**Hand-over after the visit: feeding and measuring small turned parts**

The customer supplies measuring equipment to turning shops. They want a SCARA arm inspection workstation: a cabinet with a four-axis arm that takes parts from a tray, stands them in an optical shadow gauge and puts them back, with a console and a monitor. They expect 60 a year, ordered a few at a time and each taught for one shop's part. It is a middle-priced product, so cost counts, but not above reliability.

What they need:

- Parts are plain steel, up to 29 mm across and 25 mm high, 0.13 kg, lightly oiled. The gauge must see the whole outline in one picture.
- At least eight parts per loading, one measured every 10 s or faster. Each goes back to a known place, so rejects can be found.
- The arm's end must carry 3 kg, tool included, because some shops will fit their own gripper. They want a dozen spare signal lines out on the arm.
- The operator stands and loads by hand, at 900 to 1,200 mm above the floor. People will lean on the front edge: allow 500 N.
- With the arm parked it fits a bay 1,300 mm wide and 900 mm deep, monitor included.
- Two people roll it through a 900 x 2,000 mm doorway, after which it must stand firm. Mass below 200 kg.
- Supply is 230 V single phase, 1,300 W at most, and shop air on a 6 mm tube.
- The shop provides the fence. Its guard circuit arrives on an 8-pole M12 plug; with that unplugged, nothing may move.
- The stop button must brake the arm, then remove motor power. The tool must not drop when power fails.
- It stands indoors, near machines but out of coolant spray.

**Design reasoning**

## What the part and the shop demand

A part 29 across and 25 high has a diagonal of √(29² + 25²) = 38.3 mm, so it fits a round 40 mm field. Four cases size the machine:

- the cup, moved at up to 3 g empty and 0.75 g with the 0.13 kg part
- 3 kg at the arm's end at full speed
- power failure with 3 kg hanging
- 500 N on the front edge

## Placing tray, gauge and shoulder on one table

The table is 720 mm square with its top at 795 mm. The tray's top is at 1,041 mm, near the middle of the loading band. The gauge runs along the right edge, the arm stands at the rear, the console in front and the monitor on the left.

| Choice | Taken | Rejected, and why |
|---|---|---|
| Reaching the gauge, 486 mm from the shoulder | 400 mm arm (225 + 175) with a 203 mm offset bar | A 500 mm arm: with equal masses its inertia grows by (500/400)² = 1.56 |
| Arm height | 161 mm riser | Arm on the table: its lowest cover would hang at 993 mm, below the part tops at 1,061 |
| Lift and roll | One hollow shaft with screw and spline nuts | A slide carrying the roll motor, which lifts another 0.5 kg and its cables |
| Frame | Slotted 40 x 40 profile | Welded tube, which needs its table faces trued after welding and a fixed hole for every panel |
| Gauge optics | Parallel beam and telecentric camera | Ordinary lens: seen from 150 mm, a 0.25 mm placing error alters a 29 mm diameter by 29 x 0.25/150 = 0.05 mm |

The nests lie 165.5 mm above the gauge's seat. Between pressing on a part there and carrying one 6 mm clear of its neighbours, the shaft travels 199 mm. I give it 206 between stops.

## Driving four axes

I estimate the forearm at 6.5 kg, centred 80 mm from the elbow. Tool and part add about 0.3 kg.

| Axis | Drive | Needed by the load for 3 g at the cup | Available, rated / peak |
|---|---|---|---|
| J1 shoulder | 200 W, strain-wave 80:1 | 0.8 kg m² x 49 rad/s² = 39 N m | 34 / 74 N m |
| J2 elbow | 150 W, strain-wave 50:1 | 0.12 x 78 = 9 N m | 16 / 34 N m |
| J3 lift | 150 W, belt 36:50, 16 mm lead | 3.4 kg x 4 x 9.81 = 133 N, with 3 kg | 200 / 600 N |
| J4 roll | 150 W, two belts, 11.46:1 | 0.0083 x 145 = 1.2 N m | 4 / 7 N m |

The drives' own turning parts come on top. J1's rotor and wave generator add an estimated 0.4 kg m² at the joint, 0.4 x 49 = 20 N m. The lift's nut, pulleys and rotor act like another 12 kg, 12 x 29.4 = 350 N. Both axes pass their rating while accelerating, but stay under their peak. With 3 kg on the shaft, 49 rad/s² would ask (0.8 + 0.4 + 3 x 0.4²) x 49 = 82 N m of the shoulder, over its 74, so the controller then holds it to 40 rad/s², in braking too: 67 N m. J4's peak puts 7/0.0286 = 245 N into its second belt, which bears 300 N.

The screw nut must turn along with J4, or the shaft would climb 16 mm per turn. The lift and roll motors and the idler slide in slots to tension the belts, and hardened washers bridge the slots.

At 450°/s the forearm and 3 kg pull outward with about 196 N, 1.25 m above the floor: 245 N m. The elbow's own 720°/s in the same direction would make it 6.5 x 47 + 3 x 87 = 567 N, or 709 N m, so the controller caps the sum of both speeds at 450°/s. Braking the shoulder from there at 40 rad/s² pulls crosswise with 196 x 40/7.85² = 127 N, together √(196² + 127²) = 234 N, or 292 N m. With the arm pointing rearward the station's centre shifts by an estimated 60 mm, and it resists with 165 x 9.81 x (0.295 - 0.06) = 380 N m on its levelling feet. Crossed-roller bearings in both reducers carry the arm's tilting load; their rating must be checked against the chosen units.

## Holding a part, and seeing it

The cup seals on a 22 mm circle: 380 mm² x 0.06 N/mm² = 23 N. Sideways at 3 g, with friction of 0.2 on oily steel, the part needs 0.13 x (29.4/0.2 + 9.81) = 20 N. That leaves little over, so the lift must not accelerate hard at the same time, and the grip on oily parts is to be tested. Makers of suction cups reckon with only 0.1 on oil and ask for twice the force, so the controller carries parts at a quarter of what the drives allow: 0.75 g needs 0.13 x (7.4/0.1 + 9.81) = 11 N. The planned swing of the bar, 145° or 2.53 rad in 1.3 s, peaks at (2 x 2.53/1.3)² x 0.203 = 3.1 m/s² and need not slow down.

Both gauge heads sit on one doweled rail in a milled bed, so the table's rolled surface does not set their alignment. The lamp board shifts 0.65 mm each way behind an f = 90 mm lens, which aims the beam by 0.4°. Shims set the focus.

## Making sixty a year

Sixty sets do not repay moulds or press tools. Sand patterns are affordable, and they suit the hollow, ribbed arm bodies.

| Pieces | Material | Process and its demand on the shape |
|---|---|---|
| Posts, rails | 6063-T6 | Sawn, then jig-drilled or tapped; one section throughout |
| Table | S235, 15 mm | Laser cut; gauge bed and dowel holes milled in one set-up |
| Doors, panels, floor, console | DC01 | Laser cut and folded; flanges stiffen 1.5 and 2 mm sheet |
| Backplate, brackets, clamp arm | DX51D | Laser cut, folded where needed |
| Riser | S235 | Welded, then its plates are faced |
| Base, link, forearm chassis | A356 | Sand cast with draft, seats machined |
| Forearm and nut covers | PA12 | Powder printed and painted |
| Nut and idler housings, motor adapter | 6061-T6 | Turned, then milled |
| Motor plates, tray stay | 6061-T6 | Laser cut and tapped |
| Base panel, link cap, connector plate | DC01 | Laser cut, left flat |
| Nut pulleys | 6063-T6 | Turned from toothed bar |
| Caster plates, tool bar, tray, foot bars, gauge rail, head frames | 6061-T6 | Milled |
| Tray posts | Stainless 303 | Turned |
| Forearm pillars, tray column | 6061-T6 | Turned; bright bar, faced and tapped |
| Idler shaft, part seat | C45 | Turned and ground |
| Gauge hoods and sides | 5052-H32 | Laser cut; hoods folded once |
| Encoder battery board, lamp board | FR4 | Etched and populated |

Motors, reducers, screw-spline set, belts, brake, optics, controller, computer, switchgear, casters and monitor stand are bought.

## Power, air and stopping

Mains passes an inlet terminal, the breaker in the side door, a filter and terminals. The mains earth crosses no hinge. The side door's leads and air tubes share one clamped conduit with slack for its 175° swing.

A 35 mm conduit arches from base to forearm with motor, encoder and brake leads, 15 user lines and the vacuum tube. Power and signal plugs differ in size, so they cannot be swapped.

The stop button opens the safety relay. The controller brakes the arm, and 0.5 s later two contactors drop motor power and the lift brake closes. Control power stays on, so the encoders keep their count.

## Building it and getting back in

1. Load slot nuts, join the frame, fit floor and casters, then slide in the wired backplate.
2. Fit controller, computer and side panels, then the table, with the tray's column and stay already screwed on from below.
3. Build base and forearm on the bench. In the forearm, fit the elbow drive, then shaft, pulleys and idler, then the lift and roll motors, and tension the belts.
4. Bolt the link to the elbow, plug the harness, and lower the cover over the connector plate.
5. Fit tray, riser, arm, gauge, console, monitor and doors. Then test earthing and stops, level and teach.

The forearm cover lifts once the vacuum tube is unplugged from the connector plate; the electrical leads stay plugged. Holes through the table reach the gauge heads' screws, so a head comes off while the rail stays.

## Verdict against the brief

- **Whole outline:** missed in part. The 29 mm part fits, 38.3 mm in a 40 mm field, if it stands within √(20² - 12.5²) - 14.5 = 1.1 mm of the centre. But the seat hides the middle 24 mm of its underside. Parts narrower than the seat need a smaller one. The cup would hide 25 mm of the top, so it lets go and rises 15 mm for the picture, out of the beam; whether an oily part then stays within the 1.1 mm is to be tried. Question to the customer: may the seat's known height stand for the underside it hides?
- **Eight parts:** met, nine nests. Physical sorting needs some left empty. Each part goes back to a taught nest, provided that it is still within (30.5 - 29)/2 = 0.75 mm of its place after the picture, which is to be tried too. Much narrower parts also need nests and a cup of their own size.
- **10 s per part:** to be tested. Planned motion and exposure take 7.1 s, of which rising clear and back for the picture takes 2 x 0.3 = 0.6 s; suction, needed twice, adds to that.
- **3 kg:** to be tested. The drives have the force, with the shoulder held to 40 rad/s², but the bearing ratings are still to be checked.
- **Spare lines:** met, 15.
- **Loading height:** met, 1,041 mm.
- **500 N lean:** met. The front rail lies under the edge, and the centre post shares the load with the lower rail. Even one rail alone would see 500 x 640/4 = 80,000 N mm, about 15 MPa of the 170 that 6063-T6 bears before it yields.
- **Bay:** met, about 1,161 x 774 mm with casters turned outward.
- **Doorway:** met, about 774 mm wide when rolled sideways and 1,525 mm high.
- **Standing firm:** to be tested; 380 N m against 292 by calculation, with speeds and braking limited.
- **Mass:** 165 kg estimated; to be weighed.
- **Supply:** 230 V and 6 mm air met; the 1,300 W is to be measured. The ratings add up to 1,100 + 0.3 x 230 + 120 + 90 + 25 = 1,404 VA, so if the draw at full speed is over the limit, the controller's power must be capped.
- **Stop and guard:** drawn as asked, but for the roll brake. The shoulder stops in 7.85/40 = 0.2 s of the 0.5 s, and with the guard unplugged both contactors stay open; timing to be tested. Until the roll has its brake, a 3 kg tool can still sink with motor power off.
- **Tool drop:** missed. The lift's brake holds 0.5 x 50/36 x 2π/0.016 = 273 N against 33 N. J4 has no brake, though, and 3 kg turns it with 33 x 0.016/2π = 0.08 N m, which only friction resists. The roll motor needs a brake too. The lift's, 40 mm across, doesn't go in there, as the motor's pillars leave only 2 x (25.7 - 6) = 39 mm. A smaller one would do, since the load asks 0.08/11.46 = 0.007 N m of it; which one fits the 8 mm shaft, and where its screws go between belt and pillars, must be worked out.
- **Workshop air:** to be tested. Open slots in the cabinet's panels would let dust in past the fan's filter mat, so they have mats too, stuck on from outside. As these throttle the fan, the cabinet's temperature must be measured with them in.
- **Middle price:** not costed; the bought units and castings must be quoted first. Reliability isn't shown either: the lives of reducers, screw set and belts must be worked out from their makers' ratings.

Four further weaknesses stay open. The shaft's collars and the tool can pinch a finger against the forearm's covers, and the arm sweeps beyond the cabinet, so both rely on the shop's fence. Its distance must be worked out from the arm's reach with a part, 400 + 203 + 14.5 = 617.5 mm, and its stopping time. Driving the arm with someone inside it would need a hand-held enabling switch and a 250 mm/s limit, so points are taught with the guard open and motor power off: the arm is pushed by hand, the release button frees the shaft, whose tool must be held meanwhile, and the encoders read the place. The first run follows with the fence shut. How easily the reducers turn by hand is to be tried; if they are too stiff, that switch and limit must be added. The shaft has no bellows against dirt, so bellows or wipers fit for air near machines must be chosen. Measuring uncertainty is not specified and must be established on the finished gauge.

## One brake short

The roll brake isn't in the model that follows, and holds up its release; the cabinet's temperature can be measured on the first station.

design.py (build123d, millimetres) builds the pieces and their assembly, and ends with product, the parts list, where each made piece names the folder of its shop programs. Its other words: bodies: what moves as one, the first standing still; joins: how the copies of a body hold; joints: a tree, each at 0 in the pose drawn; after: joints that move first; stops: copies that meet at the end of a range; couples: gears, screws, belts and cables; cables: drawn only; order: each copy with the way it comes from, and how far; show: about six seconds of the product at work; yearly: how many are made in a year; spec: the ratings, loads, sizes and flows of such a product; drives: what moves each axis; tools: tool points with their payload; unit: two parts of one bought reducer or screw. Part 1 of 6:

FILE: design.py
"""SCARA-fed optical inspection station: cabinet, four-axis arm, part tray, shadow gauge, console and monitor."""

from contextlib import contextmanager
from functools import cache
from math import acos, asin, atan2, cos, degrees, dist, pi, radians, sin, sqrt, tan
from typing import NamedTuple

from build123d import *


ADD, CUT = Mode.ADD, Mode.SUBTRACT
UP, DOWN, LEFT, RIGHT, FRONT, REAR = (0, 0, 1), (0, 0, -1), (-1, 0, 0), (1, 0, 0), (0, -1, 0), (0, 1, 0)
CENTRE = [(0, 0)]
PITCH = {3: 0.5, 4: 0.7, 5: 0.8, 6: 1, 8: 1.25}
CLEAR = {3: 3.4, 4: 4.5, 5: 5.5, 6: 6.6, 8: 9}
COUNTERBORE = {3: 6.5, 4: 8, 5: 10, 6: 11, 8: 15}
CLINCH_HOLE = {3: 4.2, 4: 5.4, 6: 8.7}
DRILL_POINT = 118
LEAD_IN, SHORT_LEAD_IN = 0.5, 0.3
SHEET = 1.5


def polar(r, angle, about=(0, 0)):
    return about[0] + r * cos(radians(angle)), about[1] + r * sin(radians(angle))


def circle_of(d, count, first=0, about=(0, 0)):
    return [polar(d / 2, first + 360 * k / count, about) for k in range(count)]


def corners(dx, dy, about=(0, 0)):
    return [(about[0] + i * dx / 2, about[1] + j * dy / 2) for i, j in ((-1, -1), (1, -1), (1, 1), (-1, 1))]


def mirrored(*spots):
    return [(x, side * y) for x, y in spots for side in (1, -1)]


def shifted(spots, by):
    return [(x + by[0], y + by[1]) for x, y in spots]


def level(z, spots):
    return [(x, y, z) for x, y in spots]


# ---------------------------------------------------------------- sizes: cabinet

CABINET, PROFILE, FRAME_Z, FRAME_H, TABLE_T = 720, 40, 120, 660, 15
SLOT_W, SLOT_LIP, SLOT_DEEP, PROFILE_CORE = 8.2, 4.3, 12.2, 6.8  # 40 series profile, slot 8
HALF, POST_C, INNER = CABINET / 2, (CABINET - PROFILE) / 2, CABINET / 2 - PROFILE
RAIL_L, OPENING_H = CABINET - 2 * PROFILE, FRAME_H - 2 * PROFILE
LOW_RAIL_Z, HIGH_RAIL_Z, MID_Z = FRAME_Z + PROFILE / 2, FRAME_Z + FRAME_H - PROFILE / 2, FRAME_Z + FRAME_H / 2
FLOOR_Z, TABLE_Z = FRAME_Z + PROFILE, FRAME_Z + FRAME_H + TABLE_T
ANCHOR_D, ANCHOR_IN, ANCHOR_DEEP = 11, 20, 26
ANCHOR_TIP, ANCHOR_DRAW, ANCHOR_SCREW_TOP = 1.5, 0.7, 15  # the cone screw stands off the middle of the pin's notch, and so draws it in
CROSS_RAIL_X = (-160, 20)
CROSS_SCREW_Y = (-250, 160)

CASTER_PLATE, CASTER_PLATE_T, CASTER_BOLTS, CASTER_TOP_T = 90, 15, 70, 4  # size 80 levelling caster
CASTER_H = FRAME_Z - CASTER_PLATE_T
CASTER_WHEEL, CASTER_TRAIL, CASTER_FOOT_X, CASTER_FOOT_Z = 63, 40, -20, 20
CASTER_HOOD_R, CASTER_HOOD_W, CASTER_HOOD_NOSE = 43, 52, 15  # the fork's cheeks arch over the wheel, and end so far before its axle
CASTER_SWIVEL = (-20, 95, 85, 60)
CASTER_POST = (CASTER_PLATE - PROFILE) / 2
CASTER_RAIL_SCREWS = [(CASTER_POST, -18), (-18, CASTER_POST)]

DOOR_GAP, DOOR_DEEP = 2, 20
DOOR_H, FRONT_DOOR_W, SIDE_DOOR_W = OPENING_H - 2 * DOOR_GAP, (RAIL_L - PROFILE) / 2 - 2 * DOOR_GAP, RAIL_L - 2 * DOOR_GAP
HINGE_W, HINGE_H, HINGE_T, HINGE_AXIS, HINGE_Y, HINGE_SCREW_Y = 70, 65, 3, 5.5, 207, 19
DOOR_SWING = 175
PULL_W, PULL_H, PULL_CUT, PULL_IN = 43, 108, (38, 100), 43
RECESS, RECESS_AT = 230, (0, -44)
RECESS_DEEP = 80
REGULATOR_AT = (-32, -28)
BREAKER, BREAKER_AT, BREAKER_SCREWS, BREAKER_SUNK = (70, 88), (162, 167), (58, 100), 6
FAN, FAN_AT, FAN_SCREWS, FAN_HOLE, GRILLE, GRILLE_T = 120, (-92, 174), 105, 114, 124, 18
CATCH_IN, GUARD_T = 90, 1.6
LOW_CATCH_IN, LOW_CATCH_SCREWS = 30, [(-12, 0), (12, 0)]
LOW_CATCHES = [(side * (PROFILE / 2 + CATCH_IN), LOW_CATCH_IN - INNER, 0) for side in (-1, 1)] + [(INNER - LOW_CATCH_IN, CATCH_IN - INNER, 90)]
PANEL_W, PANEL_H, PANEL_DEEP, PANEL_SCREW_Y = RAIL_L - 0.8, OPENING_H - 1, 32, 200
VENTS = [(x, -210 + 12 * k) for x in (-150, -50, 50, 150) for k in range(6)]
VENT_MAT, VENT_MAT_AT = (410, 95, 4), (0, -180)  # covers all the slots of a panel
FLOOR_T, FLOOR_SCREW_X = 2, 190
MAINS_AT, AIR_IN_AT, GUARD_AT, INLET_D, GLAND_THREAD = (20, 240), (110, 172), (-246, 245), 12.5, 20
FLOOR_EARTH_AT, FRAME_EARTH_Y, TABLE_EARTH_AT, PANEL_EARTH_Y, DOOR_EARTH_Z, LUG_T = (-280, 165), 120, (-110, 150), 235, 12, 0.8
PLUG_D, PLUG_AT = 37, (-115, 260)
CONTROLLER, CONTROLLER_AT = (380, 350, 180), (-85, -60)
COMPUTER, COMPUTER_AT = (110, 240, 190), (200, -130)
BACKPLATE_W, BACKPLATE_AT, BACKPLATE_FLANGE = 440, (sum(CROSS_RAIL_X) / 2, 275), 36
BACKPLATE_SCREW_Y = BACKPLATE_AT[1] + 22
BACKPLATE_GAP, BACKPLATE_SLOT = 2, (12, 7)  # it stands on the floor, clears the rails overhead, and is held there through upright slots
BRACKET_W, BRACKET_LEG, BRACKET_SCREW, M6_WASHER = 40, 36, 24, (6.4, 12, 1.6)
DIN_L, DIN_Y, DUCT_Y, DUCT, DUCT_PITCH, DIN_SCREW_X = 400, (190, -30), 80, 50, 20, 190
MODULE_H = 90
INLET_BOX, INLET_BOX_AT, INLET_BOX_SCREWS = (50, 60, 48), (MAINS_AT[0] - BACKPLATE_AT[0], -160), [(-32, 0), (32, 0)]
HINGE_CONDUIT = 28.5  # corrugated PA conduit NW 23, bore 22.6, round all the side door's leads
HINGE_LEADS = {"air in": (6, (-4, -4)), "air out": (6, (-4, 4)), "mains out": (7, (4, -4)), "mains in": (7, (4, 4)),  # diameter, place in it
               "earth": (3, (9, -3)), "fan minus": (2, (9, 0)), "fan plus": (2, (9, 2.5))}
CLAMP_D, CLAMP_W, CLAMP_GRIP, CLAMP_FOOT, CLAMP_SCREWS = 36, 24, 8, (14, 48, 3), mirrored((0, 17))
PLATE_CLAMP_AT, PLATE_CLAMP_STAND, HINGE_LOOP_Z = (210, 20), 40, 250
DOOR_STUD_Z, DOOR_CLAMP_Z, DOOR_CLAMP_STAND = 12, 64, 20  # behind the line of the hinges, so that the conduit swings clear of the flange
CLAMP_ARM_T, CLAMP_ARM_END = 2, 7.5
EDGE_GUARD_L, EDGE_GUARD_DEEP, EDGE_GUARD_WALL = 250, 7, 1.2

# ---------------------------------------------------------------- sizes: arm

J1_AT, LINK_1, LINK_2 = (-46, 272), 225, 175
J1_POSE, J2_POSE = -35, -89
J1_RANGE, J2_RANGE, J4_RANGE = 132, 141, 360
STROKE, STROKE_UP = 206, 44
RISER_H, RISER_PLATE, RISER_FLANGE_T, RISER_TUBE, RISER_X = 161, 12, 11, (180, 100, 4), -47
RISER_FLANGE_L, RISER_TOP_W, RISER_FOOT_W, RISER_WAY = 190, 140, 174, 40
FOOT_BOLTS = mirrored((25, 60), (-110, 60))  # 135 x 120
FOOT_SPARE = mirrored((-95, 60))  # the 120 x 120 square
FOOT_DOWELS = mirrored((6, 60))
RISER_BOLTS = mirrored((25, 78), (-110, 78))
RISER_DOWELS, DOWEL_DEEP = mirrored((-34, 78)), 7
DOWEL_SLIP, DOWEL_SLOT = 6.02, 8  # what goes on a pair of 6 m6 dowels has a slip hole, and a slot so long that points at it

BASE_H, BASE_R, BASE_REAR, BASE_HEAD, BASE_HEAD_Z, BASE_WALL = 169, 46, -140, 106, 143, 5
FOOT_T, FOOT_W, FOOT_NOSE, FOOT_LEDGE, FOOT_FILLET = 10, 140, 48, 52, 2.5
BASE_FLOOR, BASE_DECK, BASE_BACK = 8, 10, 9
BASE_WINDOW = (58, 22, 146)  # width, from, to
BASE_PANEL_SCREWS = [(y, z) for y in (-36, 36) for z in (30, 138)]
BASE_PLUGS = {"Power plug": (25, (11, 39.5)), "Signal plug": (20, (-14, 57))}  # thread and place; neither fits the other's socket
BASE_AIR, BASE_SOCKET_AT = (16, 65), (0, 80)
ADAPTER_T, ADAPTER_SPIGOT, ADAPTER_L = 6, 80, 14
CONDUIT_X, CONDUIT_D, CONDUIT_THREAD, CONDUIT_BORE = -111, 35, 32, 27
BUNDLE = [(d, polar(9, 36 * k)) for k, d in enumerate((4, 3, 5, 4, 5, 4, 3, 4, 5, 3))] + [(4, (0, 0))]  # leads in the conduit
GRIP_T = 8
J1_STOP_R, J1_STOP_ANGLE, J2_STOP_R, J2_STOP_ANGLE = 64, 148, 58, 23
BATTERY_BOARD, BATTERY_BOARD_Z, BATTERY_BOARD_SCREWS = (50, 56), 116, [(-20, -23), (20, 23)]
CELL_Y = 4
CELL_PEGS = [(x, CELL_Y) for x in (-8.5, 8.5)]  # holder for a 17 x 33 cell
BOARD_T, BOARD_STANDOFF = 1.6, 8


class Servo(NamedTuple):
    flange: float
    length: float
    encoder: float
    pilot: float
    bolt_circle: float
    bolt_angles: tuple
    shaft: float
    end_screw: int


class Reducer(NamedTuple):
    flange: float
    bolt_circle: float
    pilot: float
    pilot_h: float
    body: float
    body_h: float
    output: float
    output_h: float
    output_circle: float
    cup: float


BIG_SERVO = Servo(60, 70, 24, 50, 70, (45, 135, 225, 315), 14, 4)  # 200 W
SMALL_SERVO = Servo(40, 60, 21, 30, 46, (135, 315), 8, 3)  # 150 W
SERVO_SHAFT_L, SERVO_FLANGE_T, SERVO_PILOT_H, SHAFT_FLAT = 30, 5, 3, 0.5
CORD, GROOVE_W, GROOVE_DEEP = 1.5, 2.1, 1.15  # O-rings, squeezed by 23 %
SEAL_LAND = 1.5  # face between a pilot and the groove round it
J1_GEAR = Reducer(96, 88, 62, 4, 72, 30, 54, 33, 42, 51)  # strain wave unit, size 20
J2_GEAR = Reducer(82, 71, 54, 2, 60, 28, 46, 31, 34, 43)  # strain wave unit, size 17
GEAR_FLANGE_T, GEAR_SCREW_SEAT, GEAR_BOLTS, J1_BOLT_START = 10, 5.5, 8, 22.5
J1_RATIO, J2_RATIO, CAM_LID = 80, 50, 1.5

LINK_GAP, LINK_H, LINK_R1, LINK_R2, ELBOW_GAP = 12, 43, 50, 48, 11
LINK_WALL, LINK_DECK, LINK_RIB, LINK_WEB, LINK_RIB_X = 5, 8, 5, 10, 114
J1_SEAT_Z, J2_SEAT_Z = J1_GEAR.output_h - LINK_GAP, LINK_H + ELBOW_GAP - J2_GEAR.output_h
J1_WELL, J2_WELL, LINK_CAP = 54, 46, 72
OUTPUT_SLIP, OUTPUT_SLOT, OUTPUT_SLOT_DEEP = 4.02, 5, 5.5  # a radial slot in each seat of the link takes the reducer's 4 m6 dowel
LINK_CAP_SCREWS = circle_of(63, 3)

NOSE_R, TAIL_R, FLANK_R, CHASSIS_H, CHASSIS_DRAFT = 55, 59, 490, 36, 2.5
CHASSIS_FLOOR, CHASSIS_LEDGE, CHASSIS_RIM, CHASSIS_POCKET = 10, 12, 8.5, 13
J2_PAD, J2_DECK = 54, 14  # keeps the motor's screws out of the reducer's grease
COVER_INSET, COVER_DRAFT, COVER_WALL, COVER_EDGE, COVER_H = 5, 2, 2.5, 8, 187
ROOF = [(232, 97), (181, 133), (120, 161), (50, 171), (-62, 172)]
HUMP_X, HUMP_Z, HUMP_FRONT, HUMP_REAR, HUMP_DRAFT, HUMP_EDGE, HUMP_BLEND = 96, 125, 36, 50, 4, 3, 4
TOWER_Z, TOWER_H, TOWER_D, TOWER_BLEND, TOWER_EDGE = 100, 205, (50, 46), 8, 1.5
TOWER_MOUTH = 39  # the top collar dives through it
GREASE_Z, GREASE_HOLE = 148, 8
COVER_SCREWS, COVER_LUG_T, SCALLOP, SCALLOP_DRAFT = mirrored((143, 52), (-43.5, 28)), 4, 11, 1
SLEEVE_D, SLEEVE_GAP = 6, 0.3  # steel, bonded into each lug of the cover; it takes the screw's force
TOP_PLATE_T, TOP_PLATE_REAR, TOP_PLATE_FRONT, TOP_PLATE_X, TOP_PLATE_NOTCH, TOP_PLATE_GAP = 2, 42, 28, 90, 12, 0.5
TOP_PILLARS, PILLAR_D = mirrored(polar(36, 112.5)) + [(38, -27)], 12  # the top plate stands on the chassis, and the cover lifts off over it
D_SUB_SHELL, D_SUB_FLANK, D_SUB_SCREWS = (24.7, 7.9, 2.5), 10, mirrored((0, 16.65))  # D-sub 15 to IEC 60807-3: length, width, corner
D_SUB_HOLE = (28.8, 11.4, 3.3)  # standard cut-out for a D-sub 15 behind its panel; the plug's shell goes through it
SCREW_LOCK_AF, SCREW_LOCK_H, SCREW_LOCK_STUD = 5, 4.8, 6  # holds the socket and takes the plug's 4-40 UNC screw
ELBOW_AT, USER_SOCKET_AT, LAMP_AT, RELEASE_AT, AIR_PORTS = (0, 0), (33, 0), (52, 14), (52, -14), [(75, 13), (73, -13)]
ELBOW_TURN, ELBOW_BEND, ELBOW_R, ELBOW_H, ELBOW_CUFF, GLAND_H = 280, 18, 55, 26, 18, 39
NUT_COVER_D, NUT_COVER_H, NUT_COVER_CONE, NUT_COVER_TAIL = 84, 24, 37, 62
QUILL_AT = (LINK_2, 0)
NUT_COVER_SCREWS = [polar(36, 105, QUILL_AT), polar(36, -105, QUILL_AT), (LINK_2 - 54, 0)]

QUILL_D, QUILL_BORE, QUILL_L, QUILL_LEAD, QUILL_Z = 16, 11, 360, 16, -111
QUILL_FLAT, BUFFER_T, BUFFER_D = 1, 2, 30  # the flat clocks the tool; a buffer softens each stop
TOP_COLLAR, TOP_COLLAR_H, LOW_COLLAR, LOW_COLLAR_H, QUILL_FREE = 36, 11, 30, 13, 28
NUT_RING, NUT_FLANGE, NUT_FLANGE_T, NUT_RING_L, NUT_BOLTS, NUT_HUB, NUT_HUB_BOLTS = 48, 64, 6, 15, 56, 36, 27  # 1616 screw-spline nuts
NUT_RING_BORE, BALL_CIRCLE, BALL_D, BALLS, BALL_ROWS = 41.5, 38.75, 4, 18, (-10, 1)
HOUSING_D, HOUSING_H, HOUSING_TOP, HOUSING_OPEN_X = 80, 44.5, 12, -5
HOUSING_SCREWS = [polar(36, a) for a in (30, 85, -85, -30)]
SPLINE_HUB_Z, SCREW_HUB_Z, SCREW_NUT_L = 26, 70.5, 40
BELT_PITCH, BELT_W, WIDE_BELT_W, BELT_T, PITCH_LINE = 3, 9, 15, 1.2, 0.38  # 3GT belts
TOOTH_H, GROOVE_R, TOOTH_TIP_R = 1.14, 1, 0.3  # 3GT pulley grooves
SCREW_TEETH, SPLINE_TEETH, LOW_BELT_Z, HIGH_BELT_Z = 50, 60, 22, 63.5
PULLEY_WEB, PULLEY_BORE, PULLEY_CUP = 3.5, 17, 38
SPLINE_RIM = (LOW_BELT_Z - 1 - SPLINE_HUB_Z, LOW_BELT_Z + WIDE_BELT_W + 1.5 - SPLINE_HUB_Z)
SCREW_RIM = (HIGH_BELT_Z - 0.5 - SCREW_HUB_Z, PULLEY_WEB)


class Pulley(NamedTuple):
    """A stock pulley with an 8 bore; its hub and set screw are measured from the belt's far edge."""
    teeth: int
    belt: float
    flanges: int
    hub: float
    hub_end: float
    screw: int
    screw_z: float


J3_PULLEY, J4_PULLEY = Pulley(36, BELT_W, 2, 22, 15.5, 3, 13), Pulley(16, BELT_W, 2, 15.5, 15.5, 3, 13)
IDLER_WHEEL, IDLER_PINION = Pulley(55, BELT_W, 0, 20, 16.5, 4, 13), Pulley(18, WIDE_BELT_W, 1, 17, 23.5, 4, 20)
J3_AT, J4_AT, IDLER_AT, J3_TURN = (79, -29), (45, 20), (88, 26), -90
J3_PILLARS, J4_PILLARS = [(50, -42), (114, -10), (119, -27)], [(45, -6), (48, 45.5), (18, 36)]  # they also lead the motors' heat away
MOTOR_PLATE_Z, MOTOR_PLATE_T, SLOT_PLAY = 74.5, 6, 3  # motors and idler slide in slots to tension their belts
WASHER_D, WASHER_T, WASHER_ROOM = 10, 1.6, 10.5  # hardened; one bridges each slot, and bears on 49 mm2: 82 MPa at 4 kN
BRAKE_CIRCLE, BRAKE_ANGLE, BRAKE_Z, BRAKE_LUG_T = 50, -10, 56.5, 2
BRAKE_HUB = 15
IDLER_D, IDLER_H, IDLER_ROOM, IDLER_OPEN_X, IDLER_WAY, BEARING = 40, 52, 24, 2, 19, (8, 22, 7)  # 608 bearings
IDLER_LOW, IDLER_TOP, IDLER_BORE = LOW_BELT_Z + WIDE_BELT_W + 3, CHASSIS_FLOOR + IDLER_H, BEARING[1] + 0.01  # sliding seats, H7
IDLER_SPACER, IDLER_FLOAT = IDLER_TOP - IDLER_LOW - 2 * BEARING[2], 0.2  # the land between the outer rings is so much shorter than the spacer
IDLER_SCREWS = [polar(16, a) for a in (110, 180, 250)]
TOOL_L, TOOL_W, TOOL_HUB, TOOL_T, TOOL_BAR_T, TOOL_TIP_T, TOOL_TIP_L = 203, 18, (36, 30), 12, 10, 7, 23
TOOL_SLIT, TOOL_CLAMP_X, TOOL_CLIP_X, STEM_D = 1.5, -13, 143, 10
CUP_D, CUP_DROP, CUP_PRESS = 25, 46, 2.5

# ---------------------------------------------------------------- sizes: tray, gauge, console, monitor

TRAY, TRAY_T, TRAY_AT, TRAY_H = 225, 8, (-65, 55), 246
PART_D, PART_H = 29, 25  # a turned part of this size fits nest, cup and the 40 field
POCKETS, POCKET_D, POCKET_DEEP = [(-92 + 76 * i, -57 + 65 * j) for i in range(3) for j in range(3)], PART_D + 0.5, 5
STAND_AT, STAND_SPAN, TRAY_POST_D, COLUMN_D = (-59, 38), (86, 132), 20, 22
FOOT_BAR, FOOT_BAR_SCREWS = (-72, 126, 32, 20), (-62, 110)  # from, to, width, height
STAY_AT, STAY_T, STAY_FOOT, STAY_TOP, STAY_LEDGE, STAY_SCREWS = (TRAY_AT[0] - TRAY / 2, -30), 12, 68, 23, 9, (-48, -14)

GAUGE_X, GAUGE_RAIL, GAUGE_RAIL_Y = 255, (72, 20), (-298, 288)
GAUGE_RAIL_SCREWS = [(x, y) for x in (-26, 26) for y in (-125, 67)]
GAUGE_RAIL_DOWELS = [(0, -150), (0, 130)]
RAIL_GROOVE, RAIL_GROOVE_X, RAIL_END_HOLES = 6, 16, [(-20, 9), (20, 9)]
BED_DEEP, BED_MARGIN, BED_R = 1, 2, 8  # the rail lies on a bed that is milled flat within 0.05 in the table's rolled face
HEAD_W, HEAD_WALL, BEAM_H, BARREL_D = 68, 12, 69, 56
RECEIVER_L, RECEIVER_H, RECEIVER_Y = 175, 111, -175
EMITTER_L, EMITTER_H, EMITTER_Y = 118, 105, 172
HEAD_GUSSET, HEAD_STEP, HEAD_NOSE_R, HOOD_SKIRT, HOOD_CORNER = (44, 38), (2, 34), 8, 10, (40, 35)
HEAD_REBATE, HEAD_REBATE_END = (7, 1.5), 13  # height and depth, along both lower edges
HEAD_EDGE_R = 2  # the edge that lies in the hood's bend
HEAD_HALF = HEAD_W / 2 - SHEET
HEAD_SCREW_X, HEAD_WAY_X, HEAD_WAY = (28, 66), 47, 16
KEY_WAY = 11  # through the table under each head's screw, so that a head comes off while the rail stays
HEAD_DOWEL_X = (10, 104)  # they set both heads on one axis
# Plano-convex asphere, f = 90, n = 1.519. With the lamp at its focus, 95.6 behind the head's face, the beam is parallel within 0.02 deg, and 49 across
LENS_D, LENS_OVAL, LENS_FRONT, LENS_T = 50, (72, 111), 1.5, 12  # the face is an ellipse of these half axes
HEAD_SOCKETS = [(-19, 49, 8), (7, 47, 12)]  # across, height, thread
DIMMER_AT = (43, 49)
SEAT_Y, SEAT_D, SEAT_H, SEAT_SPIGOT, SEAT_WELL = -110, 24, BEAM_H - PART_H / 2, (12, 8), 25  # its screw goes in from above
LED_BOARD, LED_BOARD_SCREWS = (46, 32), [(-18.5, 0), (18.5, 0)]
LED_BOARD_HOLE, M3_WASHER = 4.3, (3.2, 7, 0.5)  # the lamp shifts 0.65 each way on its screws, which aims the beam by 0.4 deg
FOCUS_SHIM = 0.3  # chosen from 0.1 to 0.6 to put the lamp at the focus

CONSOLE_AT, CONSOLE_W, CONSOLE_D, CONSOLE_H, CONSOLE_KNEE, CONSOLE_SLOPE = (-50, -325), 274, 225, 213, 87, 34
CONSOLE_RUN = (CONSOLE_H - CONSOLE_KNEE) / tan(radians(CONSOLE_SLOPE))
CONSOLE_FLANGE, CONSOLE_SCREW_IN, CONSOLE_FRONT_Z, CONSOLE_SLOPE_S = 20, 10, (13, 64), (29, 200)
CONSOLE_BACK_Z, CONSOLE_FOOT_Y, CONSOLE_SOLE, CONSOLE_FOOT_IN = (30, 180), (40, 185), 38, 28
TOUCH_PANEL, TOUCH_CUT, TOUCH_GLASS, TOUCH_S = (208, 146), (192, 138), (160, 88), 137  # 7 inch panel
TOUCH_DEEP, TOUCH_SCREWS = 30, corners(176, 60)
BUTTONS, BUTTON_HOLE = [(-87 + 55 * k, 31) for k in range(4)], 22.3  # 22 mm operators

MONITOR, MONITOR_AT, VESA = (524, 310), (-512, -35, 1143), 100
POLE_AT, POLE_D, POLE_H, POLE_SCREWS, POLE_CLIP_X = (-319, 30), 38, 420, (44, 112), 25
CABLE_WAYS = {"arm": (-220, 245), "console": (-70, -200), "monitor": (-260, 60)}
CABLE_WAY_D = 40
ARM_LEADS, MONITOR_LEADS = [(10, (4, 7)), (9, (4, -7)), (4, (-8, 0))], [(6, (0, -5)), (6, (0, 5))]  # diameter, place in the way


# ---------------------------------------------------------------- holes

class Holes(NamedTuple):
    """Like holes: their mouths, the way the drill goes, the drill, and what follows it."""
    points: list
    along: tuple
    d: float
    depth: float
    through: bool = True
    tap: float = 0
    pitch: float = 0
    ream: bool = False
    counterbore: tuple = ()
    countersink: float = 0
    slot: tuple = ()
    slot_length: float = DOWEL_SLOT

    @property
    def drill_depth(self):
        return self.depth + (3 * self.pitch + 0.5 * self.ream) * (not self.through)

    @property
    def point(self):
        return self.d / 2 / tan(radians(DRILL_POINT / 2))

    def slot_mouth(self, lead_in=0):
        with BuildSketch(Plane(self.slot, Vector(self.slot) - Vector(self.points[0]), -Vector(self.along))) as mouth:
            SlotOverall(self.slot_length + 2 * lead_in, self.d + 2 * lead_in)
        return mouth.sketch


def drilled(d, depth, points, along=DOWN, **more):
    return Holes(points, along, d, depth, **more)


def tapped(m, depth, points, along=DOWN, through=False, pitch=0):
    pitch = pitch or PITCH[m]
    return Holes(points, along, round(m - pitch + 0.01, 1), depth, through, tap=m, pitch=pitch)


def reamed(d, depth, points, along=DOWN, through=True):
    return Holes(points, along, d, depth, through, ream=True, countersink=d + 2 * SHORT_LEAD_IN)


def hole_and_slot(depth, points, along=DOWN, through=False):
    """For a pair of dowels: the hole locates, the slot clocks and takes up any error of pitch."""
    return reamed(DOWEL_SLIP, depth, points[:1], along, through)._replace(slot=points[1])


def counterbored(m, depth, seat, points, along=DOWN):
    return Holes(points, along, CLEAR[m], depth, counterbore=(COUNTERBORE[m], seat))


def countersunk(m, depth, points, along=DOWN):
    return Holes(points, along, CLEAR[m], depth, countersink=2.24 * m)


def anchor_holes(length):
    return [drilled(ANCHOR_D, PROFILE, [(0, PROFILE / 2, z) for z in (ANCHOR_IN, length - ANCHOR_IN)], FRONT)]


def output_dowel(gear, about=(0, 0)):
    return [polar(gear.output_circle / 2, 180 / GEAR_BOLTS, about)]


def output_slot(gear, z, along, about=(0, 0)):
    """For a reducer's dowel: the spigot locates, the slot points at its axis and only clocks."""
    axis, dowel = level(z, [about, *output_dowel(gear, about)])
    return reamed(OUTPUT_SLIP, OUTPUT_SLOT_DEEP, [axis], along, False)._replace(slot=dowel, slot_length=OUTPUT_SLOT)


def servo_bolts(servo, turn=0):
    """Flange screws of a servo that hangs shaft down."""
    return [polar(servo.bolt_circle / 2, turn - a) for a in servo.bolt_angles]


def bearing_of(a, b):
    return degrees(atan2(b[1] - a[1], b[0] - a[0]))


def placed(spots, about, turn):
    """Spots turned about their origin and carried to another."""
    return [polar(dist((0, 0), spot), bearing_of((0, 0), spot) + turn, about) for spot in spots]


def head_spots(xs):
    """Places along the gauge rail of what lies xs behind the lens face of either head."""
    return [(0, RECEIVER_Y - x) for x in xs] + [(0, EMITTER_Y + x) for x in xs]


def hood_screws(length, high):
    return [(HEAD_WALL / 2, high - 10), (length - HEAD_WALL / 2, high - 18), (HEAD_WALL / 2 + 1, 22)]


def head_holes(length, high):
    side = HEAD_HALF
    return [tapped(5, HEAD_WALL, [(x, 0, 0) for x in HEAD_SCREW_X], UP, through=True),
            drilled(HEAD_WAY, HEAD_WALL, [(HEAD_WAY_X, 0, 0)], UP),
            tapped(3, 6, [(x, side, z) for x, z in hood_screws(length, high)], FRONT),
            tapped(3, 6, [(x, -side, z) for x, z in hood_screws(length, high)], REAR),
            tapped(4, high - BEAM_H - BARREL_D / 2 + 0.2, [(HEAD_WALL / 2, 0, high)], through=True)]


ELBOW_XY = (LINK_1, 0)
J1_BOLTS, J2_BOLTS = circle_of(J1_GEAR.bolt_circle, GEAR_BOLTS, J1_BOLT_START), circle_of(J2_GEAR.bolt_circle, GEAR_BOLTS)
J1_OUTPUT, J2_OUTPUT = circle_of(J1_GEAR.output_circle, GEAR_BOLTS), circle_of(J2_GEAR.output_circle, GEAR_BOLTS, about=ELBOW_XY)
J1_STOPS, J2_STOPS = mirrored(polar(J1_STOP_R, J1_STOP_ANGLE)), mirrored(polar(J2_STOP_R, J2_STOP_ANGLE))
BRAKE_SCREWS = circle_of(BRAKE_CIRCLE, 3, BRAKE_ANGLE)
IDLER_TURN = bearing_of(IDLER_AT, QUILL_AT)
IDLER_SLOTS = placed(IDLER_SCREWS, IDLER_AT, IDLER_TURN)
TRAY_POSTS = corners(*STAND_SPAN, STAND_AT)
FOOT_BAR_Y = [STAND_AT[1] + side * STAND_SPAN[1] / 2 for side in (-1, 1)]
CONSOLE_FEET = [(CONSOLE_AT[0] + side * (CONSOLE_W / 2 - CONSOLE_FOOT_IN), CONSOLE_AT[1] + y) for side in (-1, 1) for y in CONSOLE_FOOT_Y]
CROSS_SCREWS = [(x, y) for x in CROSS_RAIL_X for y in CROSS_SCREW_Y]
LEAK_PLUG_Z = 149  # opens the motor's room, where a leak of the reducer would show

POST_HOLES = [tapped(8, 25, [(0, 0, FRAME_H)]), tapped(8, 25, [(0, 0, 0)], UP)]
CASTER_PLATE_HOLES = [tapped(8, CASTER_PLATE_T, level(CASTER_PLATE_T, corners(CASTER_BOLTS, CASTER_BOLTS)), through=True),
                      counterbored(8, CASTER_PLATE_T, 8.5, level(CASTER_PLATE_T, [(CASTER_POST, CASTER_POST)])),
                      counterbored(6, CASTER_PLATE_T, 8, level(CASTER_PLATE_T, CASTER_RAIL_SCREWS))]
TABLE_HOLES = [countersunk(8, TABLE_T, level(TABLE_T, corners(2 * POST_C, 2 * POST_C))),
               countersunk(6, TABLE_T, level(TABLE_T, CROSS_SCREWS)),
               tapped(8, TABLE_T, level(TABLE_T, shifted(RISER_BOLTS, J1_AT)), through=True),
               drilled(KEY_WAY, TABLE_T, level(TABLE_T, shifted(head_spots(HEAD_SCREW_X), (GAUGE_X, 0)))),
               tapped(6, TABLE_T, level(TABLE_T, [(STAND_AT[0] + x, y) for x in FOOT_BAR_SCREWS for y in FOOT_BAR_Y]
                                        + shifted(GAUGE_RAIL_SCREWS, (GAUGE_X, 0)) + corners(*POLE_SCREWS, POLE_AT)), through=True),
               tapped(4, TABLE_T, level(TABLE_T, CONSOLE_FEET), through=True),
               drilled(CLEAR[6], TABLE_T, level(TABLE_T, [STAND_AT] + [(STAY_AT[0] + x, STAY_AT[1]) for x in STAY_SCREWS])),
               drilled(HEAD_WAY, TABLE_T, level(TABLE_T, shifted(head_spots([HEAD_WAY_X]), (GAUGE_X, 0)))),
               tapped(4, 8, level(0, [TABLE_EARTH_AT]), UP)]
TABLE_DOWEL_HOLES = [reamed(6, DOWEL_DEEP, level(TABLE_T, shifted(RISER_DOWELS, J1_AT)), through=False),
                     reamed(6, DOWEL_DEEP, level(TABLE_T - BED_DEEP, shifted(GAUGE_RAIL_DOWELS, (GAUGE_X, 0))), through=False)]
RISER_TOP_HOLES = [tapped(8, RISER_FLANGE_T, level(RISER_FLANGE_T, FOOT_BOLTS), through=True),
                   hole_and_slot(DOWEL_DEEP, level(RISER_FLANGE_T, FOOT_DOWELS))]
RISER_FOOT_HOLES = [drilled(CLEAR[8], RISER_FLANGE_T, level(0, RISER_BOLTS), UP), hole_and_slot(RISER_FLANGE_T, level(0, RISER_DOWELS), UP, True)]
BASE_HOLES = [drilled(CLEAR[8], FOOT_T, level(0, FOOT_BOLTS + FOOT_SPARE), UP),
              reamed(6, FOOT_T, level(0, FOOT_DOWELS), UP),
              tapped(4, 10, level(BASE_H - ADAPTER_T, J1_BOLTS)),
              tapped(8, BASE_DECK + 1, level(BASE_H, J1_STOPS), through=True),
              tapped(CONDUIT_THREAD, BASE_DECK + 1, [(CONDUIT_X, 0, BASE_H)], through=True, pitch=1.5),
              tapped(4, BASE_BACK + 1, [(BASE_REAR, y, z) for y, z in BASE_PANEL_SCREWS], RIGHT, through=True),
              tapped(6, (BASE_HEAD - ADAPTER_SPIGOT) / 2 + 0.3, [(BASE_HEAD / 2, 0, LEAK_PLUG_Z)], LEFT, through=True)]
ADAPTER_HOLES = [drilled(CLEAR[4], ADAPTER_T, level(0, J1_BOLTS)), tapped(4, 8, level(-ADAPTER_L, servo_bolts(BIG_SERVO)), UP)]
LINK_HOLES = [drilled(CLEAR[4], LINK_WEB, level(J1_SEAT_Z, J1_OUTPUT), UP), drilled(CLEAR[4], LINK_WEB, level(J2_SEAT_Z, J2_OUTPUT)),
              tapped(8, 12, [(J1_STOP_R, 0, 0)], UP), tapped(8, 12, [(LINK_1 - J2_STOP_R, 0, LINK_H)]),
              tapped(3, 7, level(LINK_H, LINK_CAP_SCREWS))]
J1_SLOT, J2_SLOT = output_slot(J1_GEAR, J1_SEAT_Z, UP), output_slot(J2_GEAR, J2_SEAT_Z, DOWN, ELBOW_XY)
DRIVE_SCREWS, SCREW_SEAT = J2_BOLTS + circle_of(NUT_BOLTS, 6, 0, QUILL_AT), 4.5
CHASSIS_HOLES = [tapped(4, CHASSIS_FLOOR, level(CHASSIS_FLOOR, DRIVE_SCREWS + NUT_COVER_SCREWS), through=True),
                 tapped(8, CHASSIS_FLOOR, level(CHASSIS_FLOOR, J2_STOPS), through=True),
                 counterbored(4, CHASSIS_FLOOR, SCREW_SEAT, level(0, shifted(HOUSING_SCREWS, QUILL_AT)), UP),
                 counterbored(4, CHASSIS_FLOOR, SCREW_SEAT, level(0, J3_PILLARS + J4_PILLARS + TOP_PILLARS), UP),
                 tapped(4, 10, level(CHASSIS_H, COVER_SCREWS)),
                 tapped(4, 7, level(J2_DECK, servo_bolts(SMALL_SERVO)))]
HOUSING_HOLES = [tapped(4, 12, level(0, HOUSING_SCREWS), UP), tapped(4, HOUSING_TOP, level(HOUSING_H, circle_of(NUT_BOLTS, 6)), through=True)]
NUT_PULLEY_HOLES = countersunk(4, PULLEY_WEB, level(PULLEY_WEB, circle_of(NUT_HUB_BOLTS, 4)))
IDLER_HOLES = tapped(4, 12, level(0, IDLER_SCREWS), UP)
J3_PLATE_HOLES = [tapped(4, MOTOR_PLATE_T, level(MOTOR_PLATE_T, servo_bolts(SMALL_SERVO, J3_TURN) + BRAKE_SCREWS), through=True)]
J4_PLATE_HOLES = [tapped(4, MOTOR_PLATE_T, level(MOTOR_PLATE_T, servo_bolts(SMALL_SERVO)), through=True)]
TOOL_JAW = (TOOL_HUB[1] - TOOL_SLIT) / 2
TOOL_HOLES = [reamed(QUILL_D, TOOL_T, [(0, 0, TOOL_T)]), drilled(STEM_D + 0.2, TOOL_TIP_T, [(TOOL_L, 0, TOOL_TIP_T)]),
              tapped(3, TOOL_BAR_T, [(TOOL_CLIP_X, 0, TOOL_BAR_T)], through=True),
              counterbored(4, TOOL_JAW, 4.5, [(TOOL_CLAMP_X, TOOL_HUB[1] / 2, TOOL_T / 2)], FRONT),
              tapped(4, TOOL_JAW, [(TOOL_CLAMP_X, -TOOL_SLIT / 2, TOOL_T / 2)], FRONT, through=True),
              tapped(4, (TOOL_HUB[1] - QUILL_D) / 2 + 0.3, [(0, -TOOL_HUB[1] / 2, TOOL_T / 2)], REAR, through=True)]
TRAY_SCREWS = shifted(TRAY_POSTS + [STAND_AT], (-TRAY_AT[0], -TRAY_AT[1]))
TRAY_HOLES = [countersunk(6, TRAY_T, level(TRAY_T, TRAY_SCREWS)), drilled(8, TRAY_T - POCKET_DEEP, level(TRAY_T - POCKET_DEEP, POCKETS))]
FOOT_BAR_HOLES = [counterbored(6, FOOT_BAR[3], 7, [(x, 0, FOOT_BAR[3]) for x in FOOT_BAR_SCREWS]),
                  counterbored(6, FOOT_BAR[3], 7, [(side * STAND_SPAN[0] / 2, 0, 0) for side in (-1, 1)], UP)]
STAY_HOLES = [tapped(6, 14, [(x, 0, STAY_T / 2) for x in STAY_SCREWS], REAR)]
GAUGE_RAIL_HOLES = [counterbored(6, GAUGE_RAIL[1], 7, level(GAUGE_RAIL[1], GAUGE_RAIL_SCREWS)),
                    drilled(HEAD_WAY, GAUGE_RAIL[1], level(GAUGE_RAIL[1], head_spots([HEAD_WAY_X]))),
                    counterbored(5, GAUGE_RAIL[1], 7, level(0, head_spots(HEAD_SCREW_X)), UP),
                    reamed(6, DOWEL_DEEP, level(GAUGE_RAIL[1], head_spots(HEAD_DOWEL_X)), through=False),
                    hole_and_slot(DOWEL_DEEP + 1, level(0, GAUGE_RAIL_DOWELS), UP),
                    tapped(5, GAUGE_RAIL[1] - SEAT_SPIGOT[1], [(0, SEAT_Y, 0)], UP, through=True),
                    tapped(6, 12, [(x, GAUGE_RAIL_Y[0], z) for x, z in RAIL_END_HOLES], REAR)]
HEAD_DOWEL_HOLES = hole_and_slot(DOWEL_DEEP + 1, [(x, 0, 0) for x in HEAD_DOWEL_X], UP)
SEAT_HOLE = counterbored(5, SEAT_H + SEAT_SPIGOT[1], SEAT_WELL, [(0, 0, SEAT_H)])
RECEIVER_HOLES = head_holes(RECEIVER_L, RECEIVER_H) + [tapped(m, HEAD_WALL + 1, [(RECEIVER_L, y, z)], LEFT, through=True, pitch=1)
                                                       for y, z, m in HEAD_SOCKETS]
EMITTER_HOLES = head_holes(EMITTER_L, EMITTER_H) + [tapped(3, HEAD_WALL, [(EMITTER_L, y, BEAM_H) for y, _ in LED_BOARD_SCREWS], LEFT, through=True)]


# ---------------------------------------------------------------- features

def block(x0, x1, y0, y1, z0, z1, mode=ADD, r=0):
    """A box between two corners; r rounds its upright edges."""
    with BuildSketch(Plane.XY.offset(z0)) as plan:
        with Locations(((x0 + x1) / 2, (y0 + y1) / 2)):
            RectangleRounded(x1 - x0, y1 - y0, r) if r else Rectangle(x1 - x0, y1 - y0)
    extrude(plan.sketch, z1 - z0, mode=mode)


def slab(w, h, z0, z1, mode=ADD, r=0, about=(0, 0)):
    block(about[0] - w / 2, about[0] + w / 2, about[1] - h / 2, about[1] + h / 2, z0, z1, mode, r)


def turned(*profile, mode=ADD, spots=CENTRE, on=Plane.XY):
    """A revolved outline of (diameter, z) corners, at each spot of a plane."""
    with BuildSketch(Plane.XZ) as section:
        Polygon(*[(d / 2, z) for d, z in profile], align=None)
    solid = revolve(section.sketch, Axis.Z, mode=Mode.PRIVATE)
    with Locations(*[on.location * Pos(*spot) for spot in spots]):
        add(solid, mode=mode)


def rod(d, z0, z1, mode=ADD, spots=CENTRE, on=Plane.XY, bore=0):
    turned((bore, z0), (d, z0), (d, z1), (bore, z1), mode=mode, spots=spots, on=on)


def seat(d, mouth, floor, spots=CENTRE, on=Plane.XY, lead_in=LEAD_IN):
    """A bore with a lead-in at its mouth."""
    lead = lead_in if floor > mouth else -lead_in
    turned((0, mouth), (d + 2 * lead_in, mouth), (d, mouth + lead), (d, floor), (0, floor), mode=CUT, spots=spots, on=on)


def hexagon(across, z0, z1, mode=ADD):
    with BuildSketch(Plane.XY.offset(z0)) as plan:
        RegularPolygon(across / 2, 6, major_radius=False)
    extrude(plan.sketch, z1 - z0, mode=mode)


def outline(points, plane=Plane.XY, r=0):
    """A sketch through corners; a third number rounds that corner, r all the others."""
    area = sum(a[0] * b[1] - a[1] * b[0] for a, b in zip(points, points[1:] + points[:1]))
    with BuildSketch(plane) as sketch:
        Polygon(*[p[:2] for p in (points if area > 0 else points[::-1])], align=None)
        for p in points:
            if radius := (p[2] if len(p) > 2 else r):
                fillet(sketch.vertices().sort_by_distance((*p[:2], 0))[0], radius)
    return sketch.sketch


def race_track(a, ra, b, rb, z=0):
    """Two circles about a and b and the tangents between them."""
    heading, spread = bearing_of(a, b), 90 - degrees(asin((ra - rb) / dist(a, b)))
    with BuildSketch(Plane.XY.offset(z)) as plan:
        with BuildLine():
            far = ThreePointArc(*[polar(rb, heading + k * spread, b) for k in (-1, 0, 1)])
            near = ThreePointArc(*[polar(ra, heading + turn, a) for turn in (spread, 180, -spread)])
            Line(far @ 1, near @ 0)
            Line(near @ 1, far @ 0)
        make_face()
    return plan.sketch


def d_shape(length, width, r, z0, z1, mode=ADD, about=(0, 0), turn=0):
    """The keyed outline of a D-sub: long in y, and longest toward -x."""
    long = length / 2 - r + r * tan(radians(45 + D_SUB_FLANK / 2))
    short = long - width * tan(radians(D_SUB_FLANK))
    points = [(-width / 2, -long), (width / 2, -short), (width / 2, short), (-width / 2, long)]
    extrude(outline(placed(points, about, turn), Plane.XY.offset(z0), r), z1 - z0, mode=mode)


def slots(spots, length, width, z0, z1, angle=0):
    with BuildSketch(Plane.XY.offset(z0)) as plan:
        with Locations(*spots):
            SlotOverall(length, width, rotation=angle)
    extrude(plan.sketch, z1 - z0, mode=CUT)


def dowel_slot(h):
    extrude(h.slot_mouth(), -h.depth, mode=CUT)
    extrude(h.slot_mouth(SHORT_LEAD_IN), -SHORT_LEAD_IN, taper=45, mode=CUT)


def drill(groups):
    """Cuts holes: threads at their major diameter, blind holes with the drill's point."""
    for h in groups:
        wide = h.tap or h.d
        profile = [(wide, 0)]
        if h.counterbore:
            profile = [(h.counterbore[0], 0), (h.counterbore[0], -h.counterbore[1]), (wide, -h.counterbore[1])]
        if h.countersink:
            profile = [(h.countersink, 0), (wide, (wide - h.countersink) / 2)]
        profile.append((wide, -h.depth))
        if (h.tap or h.ream) and not h.through:
            profile += [(h.d - 0.2 * h.ream, -h.depth), (h.d - 0.2 * h.ream, -h.drill_depth)]
        profile.append((0, -h.drill_depth - h.point * (not h.through)))
        facing = Plane((0, 0, 0), z_dir=-Vector(h.along))
        turned((0, 0), *profile, mode=CUT, spots=[tuple(facing.to_local_coords(Vector(p))) for p in h.points], on=facing)
        if h.slot:
            dowel_slot(h)


def flange(a, b, t, height, ears=0):
    """Folds a flange up from the edge a-b of a sheet that lies left of it; inside radius t, height over the outer skin."""
    along = (Vector(b) - Vector(a)).normalized()
    across = Plane(Vector(a), x_dir=along.cross(Vector(UP)), z_dir=-along)
    with BuildSketch(across) as bend:
        with Locations((0, 2 * t)):
            Circle(2 * t)
            Circle(t, mode=CUT)
            Rectangle(2 * t, 2 * t, align=(Align.MIN, Align.MAX), mode=Mode.INTERSECT)
    extrude(bend.sketch, dist(a, b), dir=along)
    wall = outline([(t, 2 * t), (2 * t, 2 * t), (2 * t, height), (t, height)], across.offset(ears))
    extrude(wall, dist(a, b) + 2 * ears, dir=along)


def pan(w, h, deep, t):
    """A sheet with its outer skin on z = 0 and all four edges folded up."""
    x, y = w / 2 - 2 * t, h / 2 - 2 * t
    slab(2 * x, 2 * y, 0, t)
    for a, b in (((-x + 0.5, -y), (x - 0.5, -y)), ((x, -y + 0.5), (x, y - 0.5)), ((x - 0.5, y), (-x + 0.5, y)), ((-x, y - 0.5), (-x, -y + 0.5))):
        flange(a, b, t, deep, ears=t + 0.2)


def tip_d(teeth):
    return round(teeth * BELT_PITCH / pi - 2 * PITCH_LINE, 2)


@cache
def pulley_section(teeth):
    """A 3GT timing pulley across its teeth: round grooves that flare out into rounded tips."""
    with BuildSketch() as rim:
        Circle(tip_d(teeth) / 2)
        with PolarLocations(tip_d(teeth) / 2 - TOOTH_H + GROOVE_R, teeth):
            Circle(GROOVE_R, mode=CUT)
        fillet(rim.vertices(), TOOTH_TIP_R)
    return rim.sketch


def toothed(teeth, z0, z1):
    extrude(Pos(0, 0, z0) * pulley_section(teeth), z1 - z0)


# ---------------------------------------------------------------- standard parts

KEY = {3: 2.5, 4: 3, 5: 4, 6: 5, 8: 6}
SMALL_KEY = {3: 2, 4: 2.5, 5: 3, 6: 4, 8: 5}


def shank(m, length):
    tip = min(0.12 * m, 0.6)
    return (0, -length), (m - 2 * tip, -length), (m, tip - length)


@cache
def make_cap_screw(m, length):
    head = {3: 5.5, 4: 7, 5: 8.5, 6: 10, 8: 13}[m]
    with BuildPart() as screw:
        turned(*shank(m, length), (m, 0), (head, 0), (head, 0.9 * m), (0.9 * head, m), (0, m))
        hexagon(KEY[m], 0.45 * m, m, CUT)
    return screw.part


@cache
def make_button_screw(m, length):
    head, high = {3: 5.7, 4: 7.6, 6: 10.5}[m], 0.55 * m
    with BuildPart() as screw:
        turned(*shank(m, length), (m, 0), (head, 0), (head, 0.15 * high), (0.9 * head, 0.4 * high), (0.48 * head, high), (0, high))
        hexagon(SMALL_KEY[m], 0.3 * high, high, CUT)
    return screw.part


@cache
def make_countersunk_screw(m, length):
    with BuildPart() as screw:
        turned(*shank(m, length), (m, -0.62 * m), (2.24 * m, 0), (0, 0))
        hexagon(SMALL_KEY[m], -0.45 * m, 0, CUT)
    return screw.part


@cache
def make_set_screw(m, length):
    with BuildPart() as screw:
        turned(*shank(m, length), (m, 0), (0, 0))
        hexagon(m / 2, -0.39 * length, 0, CUT)
    return screw.part

@cache
def make_dowel(d, length):
    with BuildPart() as pin:
        turned((0, 0), (0.8 * d, 0), (d, 0.1 * d), (d, length - 0.1 * d), (0.8 * d, length), (0, length))
    return pin.part


@cache
def make_ring(bore, d, high):
    with BuildPart() as ring:
        rod(d, 0, high, bore=bore)
    return ring.part


@cache
def make_thin_nut(m, across, high):
    with BuildPart() as nut:
        hexagon(across, 0, high)
        rod(m, 0, high, CUT)
    return nut.part


@cache
def make_lock_nut():
    with BuildPart() as nut:
        hexagon(7, 0, 3.2)
        turned((0, 3.2), (6.6, 3.2), (6.6, 4.5), (5.6, 5), (0, 5))
        rod(4, 0, 5, CUT)
    return nut.part


@cache
def make_stud(length):
    with BuildPart() as stud:
        turned((0, 0), (4, 0), (4, length - 0.5), (3.1, length), (0, length))
    return stud.part


@cache
def make_clinch_nut(m):
    d, high = {3: (6.3, 1.5), 4: (7.9, 2), 6: (11, 4)}[m]
    with BuildPart() as nut:
        turned((m, -0.9), (CLINCH_HOLE[m], -0.9), (CLINCH_HOLE[m], 0), (d, 0), (d, high), (m, high))
    return nut.part


@cache
def make_o_ring(bore):
    with BuildPart() as ring:
        Torus((bore + CORD) / 2, CORD / 2)
    return ring.part


@cache
def make_slot_nut():
    """z = 0 is the profile's face; the slot runs along x. A sprung ball bears on the slot's floor and keeps the nut where it is set."""
    with BuildPart() as nut:
        slab(18, 14, -9.5, -SLOT_LIP)
        slab(18, 7.8, -SLOT_LIP, -1)
        turned((0, -SLOT_DEEP), (1.6, -SLOT_DEEP), (3.4, 1 - SLOT_DEEP), (4, -9.5), (0, -9.5), spots=[(6, 0)])
        rod(6, -9.5, 0, CUT)
    return nut.part


@cache
def make_anchor_pin():
    """z = 0 is the rail's end; the neck centres it between the lips of the next profile, the head sits behind them, and the notch faces +y."""
    notch = Plane((0, ANCHOR_TIP - ANCHOR_DRAW, ANCHOR_DRAW - ANCHOR_IN), z_dir=REAR)
    with BuildPart() as pin:
        turned((0, -28), (6, -28), (6, 1), (SLOT_W - 0.05, 1), (SLOT_W - 0.05, SLOT_LIP), (15, SLOT_LIP),
               (15, SLOT_LIP + 3.5), (0, SLOT_LIP + 3.5))
        turned((0, 0), (6, 3), (0, 3), mode=CUT, on=notch)
    return pin.part


@cache
def make_anchor_barrel():
    with BuildPart() as barrel:
        rod(ANCHOR_D - 0.1, PROFILE / 2 - ANCHOR_DEEP, ANCHOR_SCREW_TOP)
        rod(6, -6, 6, CUT, on=Plane.YZ)
        rod(8, ANCHOR_TIP, ANCHOR_SCREW_TOP, CUT)
    return barrel.part


@cache
def make_anchor_screw():
    """In the barrel's heights."""
    with BuildPart() as screw:
        turned((0, ANCHOR_TIP), (8, ANCHOR_TIP + 4), (8, ANCHOR_SCREW_TOP), (0, ANCHOR_SCREW_TOP))
        hexagon(4, ANCHOR_SCREW_TOP - 4, ANCHOR_SCREW_TOP, CUT)
    return screw.part


@cache
def make_bulkhead(d, high, under, bore):
    """Push-in fitting for a 12 mm panel hole."""
    with BuildPart() as fitting:
        hexagon(14, 0, 4)
        turned((0, -under), (12, -under), (12, 4), (d, 4), (d, high - 4), (d - 3, high - 3), (d - 3, high), (0, high))
        rod(bore, -under, high, CUT)
    return fitting.part


@cache
def make_cable_gland():
    with BuildPart() as gland:
        hexagon(24, 0, 5)
        hexagon(24, 12, 24)
        turned((0, -9), (GLAND_THREAD, -9), (GLAND_THREAD, 24), (23, 24), (21, 30), (14, 34), (0, 34))
        rod(8.2, -9, 34, CUT)
    return gland.part


def clamp_mouth(stand, across):
    return Plane((0, 0, stand), across, FRONT)


@cache
def make_conduit_clamp(stand, across, hand):
    """A split ring on a foot. The conduit hangs from its mouth, and an insert over that grips each lead."""
    (w, h, t), mouth = CLAMP_FOOT, clamp_mouth(stand, across)
    with BuildPart() as clamp:
        slab(w, h, 0, t, r=3)
        slab(w, CLAMP_W, 0, stand)
        rod(CLEAR[4], 0, t, CUT, CLAMP_SCREWS)
        rod(CLAMP_D, -CLAMP_W / 2, CLAMP_W / 2, on=mouth)
        rod(HINGE_CONDUIT, CLAMP_GRIP - CLAMP_W / 2, CLAMP_W / 2, CUT, on=mouth)
        for d, (u, v) in HINGE_LEADS.values():
            rod(d - 0.1, -CLAMP_W / 2, 0, CUT, [(u, hand * v)], mouth)
    return clamp.part


@cache
def make_edge_guard():
    """z = 0 is the sheet's edge."""
    with BuildPart() as guard:
        slab(SHEET + 2 * EDGE_GUARD_WALL, EDGE_GUARD_L, -EDGE_GUARD_DEEP, 2)
        fillet(guard.edges().filter_by(Axis.Y).group_by(Axis.Z)[-1], 1.5)
        slab(SHEET - 0.2, EDGE_GUARD_L, -EDGE_GUARD_DEEP, 0, CUT)
    return guard.part


@cache
def make_cable_bush():
    """Pushed into the table from below, under a gauge head; z = 0 is the rail's bed."""
    under = BED_DEEP - TABLE_T
    with BuildPart() as bush:
        turned((11, under - 2), (22, under - 2), (22, under), (HEAD_WAY + 0.6, under), (HEAD_WAY + 0.6, -2), (HEAD_WAY - 1, 0), (11, 0))
    return bush.part


@cache
def make_grommet():
    """A lip on either side of the table."""
    waist = CABLE_WAY_D + 1
    with BuildPart() as grommet:
        turned((30, -TABLE_T - 3), (CABLE_WAY_D - 1, -TABLE_T - 3), (44, -TABLE_T), (waist, -TABLE_T), (waist, 0), (46, 0), (45, 2), (32, 2), (30, 0))
    return grommet.part


@cache
def make_cable_entry(*leads):
    """A slit grommet that closes round each lead, so that nothing falls or reaches into the cabinet."""
    with BuildPart() as entry:
        add(make_grommet())
        rod(34, -4, 2)
        for d, spot in leads:
            rod(d, -4, 2, CUT, [spot])
    return entry.part


# ---------------------------------------------------------------- cabinet

@cache
def profile_section():
    face, lip, floor = PROFILE / 2, PROFILE / 2 - SLOT_LIP, PROFILE / 2 - SLOT_DEEP
    half = [(face + 1, SLOT_W / 2), (lip, SLOT_W / 2), (lip, 10), (floor + 4, 10), (floor, 6)]
    with BuildSketch() as section:
        RectangleRounded(PROFILE, PROFILE, 3)
        with PolarLocations(0, 4):
            Polygon(*half, *[(x, -y) for x, y in half[::-1]], align=None, mode=CUT)
        with GridLocations(30, 30, 2, 2):
            RectangleRounded(6, 6, 1, mode=CUT)
        Circle(PROFILE_CORE / 2, mode=CUT)
    return section.sketch


@cache
def make_corner_post():
    with BuildPart() as post:
        extrude(profile_section(), FRAME_H)
        drill(POST_HOLES)
    return post.part


@cache
def make_rail():
    with BuildPart() as rail:
        extrude(profile_section(), RAIL_L)
        drill(anchor_holes(RAIL_L))
    return rail.part


@cache
def make_centre_post():
    with BuildPart() as post:
        extrude(profile_section(), OPENING_H)
        drill(anchor_holes(OPENING_H))
    return post.part


@cache
def gauge_bed():
    front, rear = GAUGE_RAIL_Y
    bed = corners(GAUGE_RAIL[0] + 2 * BED_MARGIN, rear - front + 2 * BED_MARGIN, (GAUGE_X, (front + rear) / 2))
    return outline(bed, Plane.XY.offset(TABLE_T), BED_R)


@cache
def make_table():
    with BuildPart() as table:
        slab(CABINET, CABINET, 0, TABLE_T, r=4)
        rod(CABLE_WAY_D, 0, TABLE_T, CUT, list(CABLE_WAYS.values()))
        extrude(gauge_bed(), -BED_DEEP, mode=CUT)
        drill(TABLE_HOLES + TABLE_DOWEL_HOLES)
    return table.part


@cache
def make_caster_plate():
    with BuildPart() as plate:
        slab(CASTER_PLATE, CASTER_PLATE, 0, CASTER_PLATE_T, r=3)
        drill(CASTER_PLATE_HOLES)
    return plate.part


@cache
def make_caster_top():
    z = CASTER_H - CASTER_TOP_T
    with BuildPart() as top:
        slab(CASTER_PLATE, CASTER_PLATE, z, CASTER_H, r=8)
        turned((0, z - 10), (30, z - 10), (30, z - 6), (20, z - 6), (20, z), (0, z))
        rod(CLEAR[8], z, CASTER_H, CUT, corners(CASTER_BOLTS, CASTER_BOLTS))
    return top.part
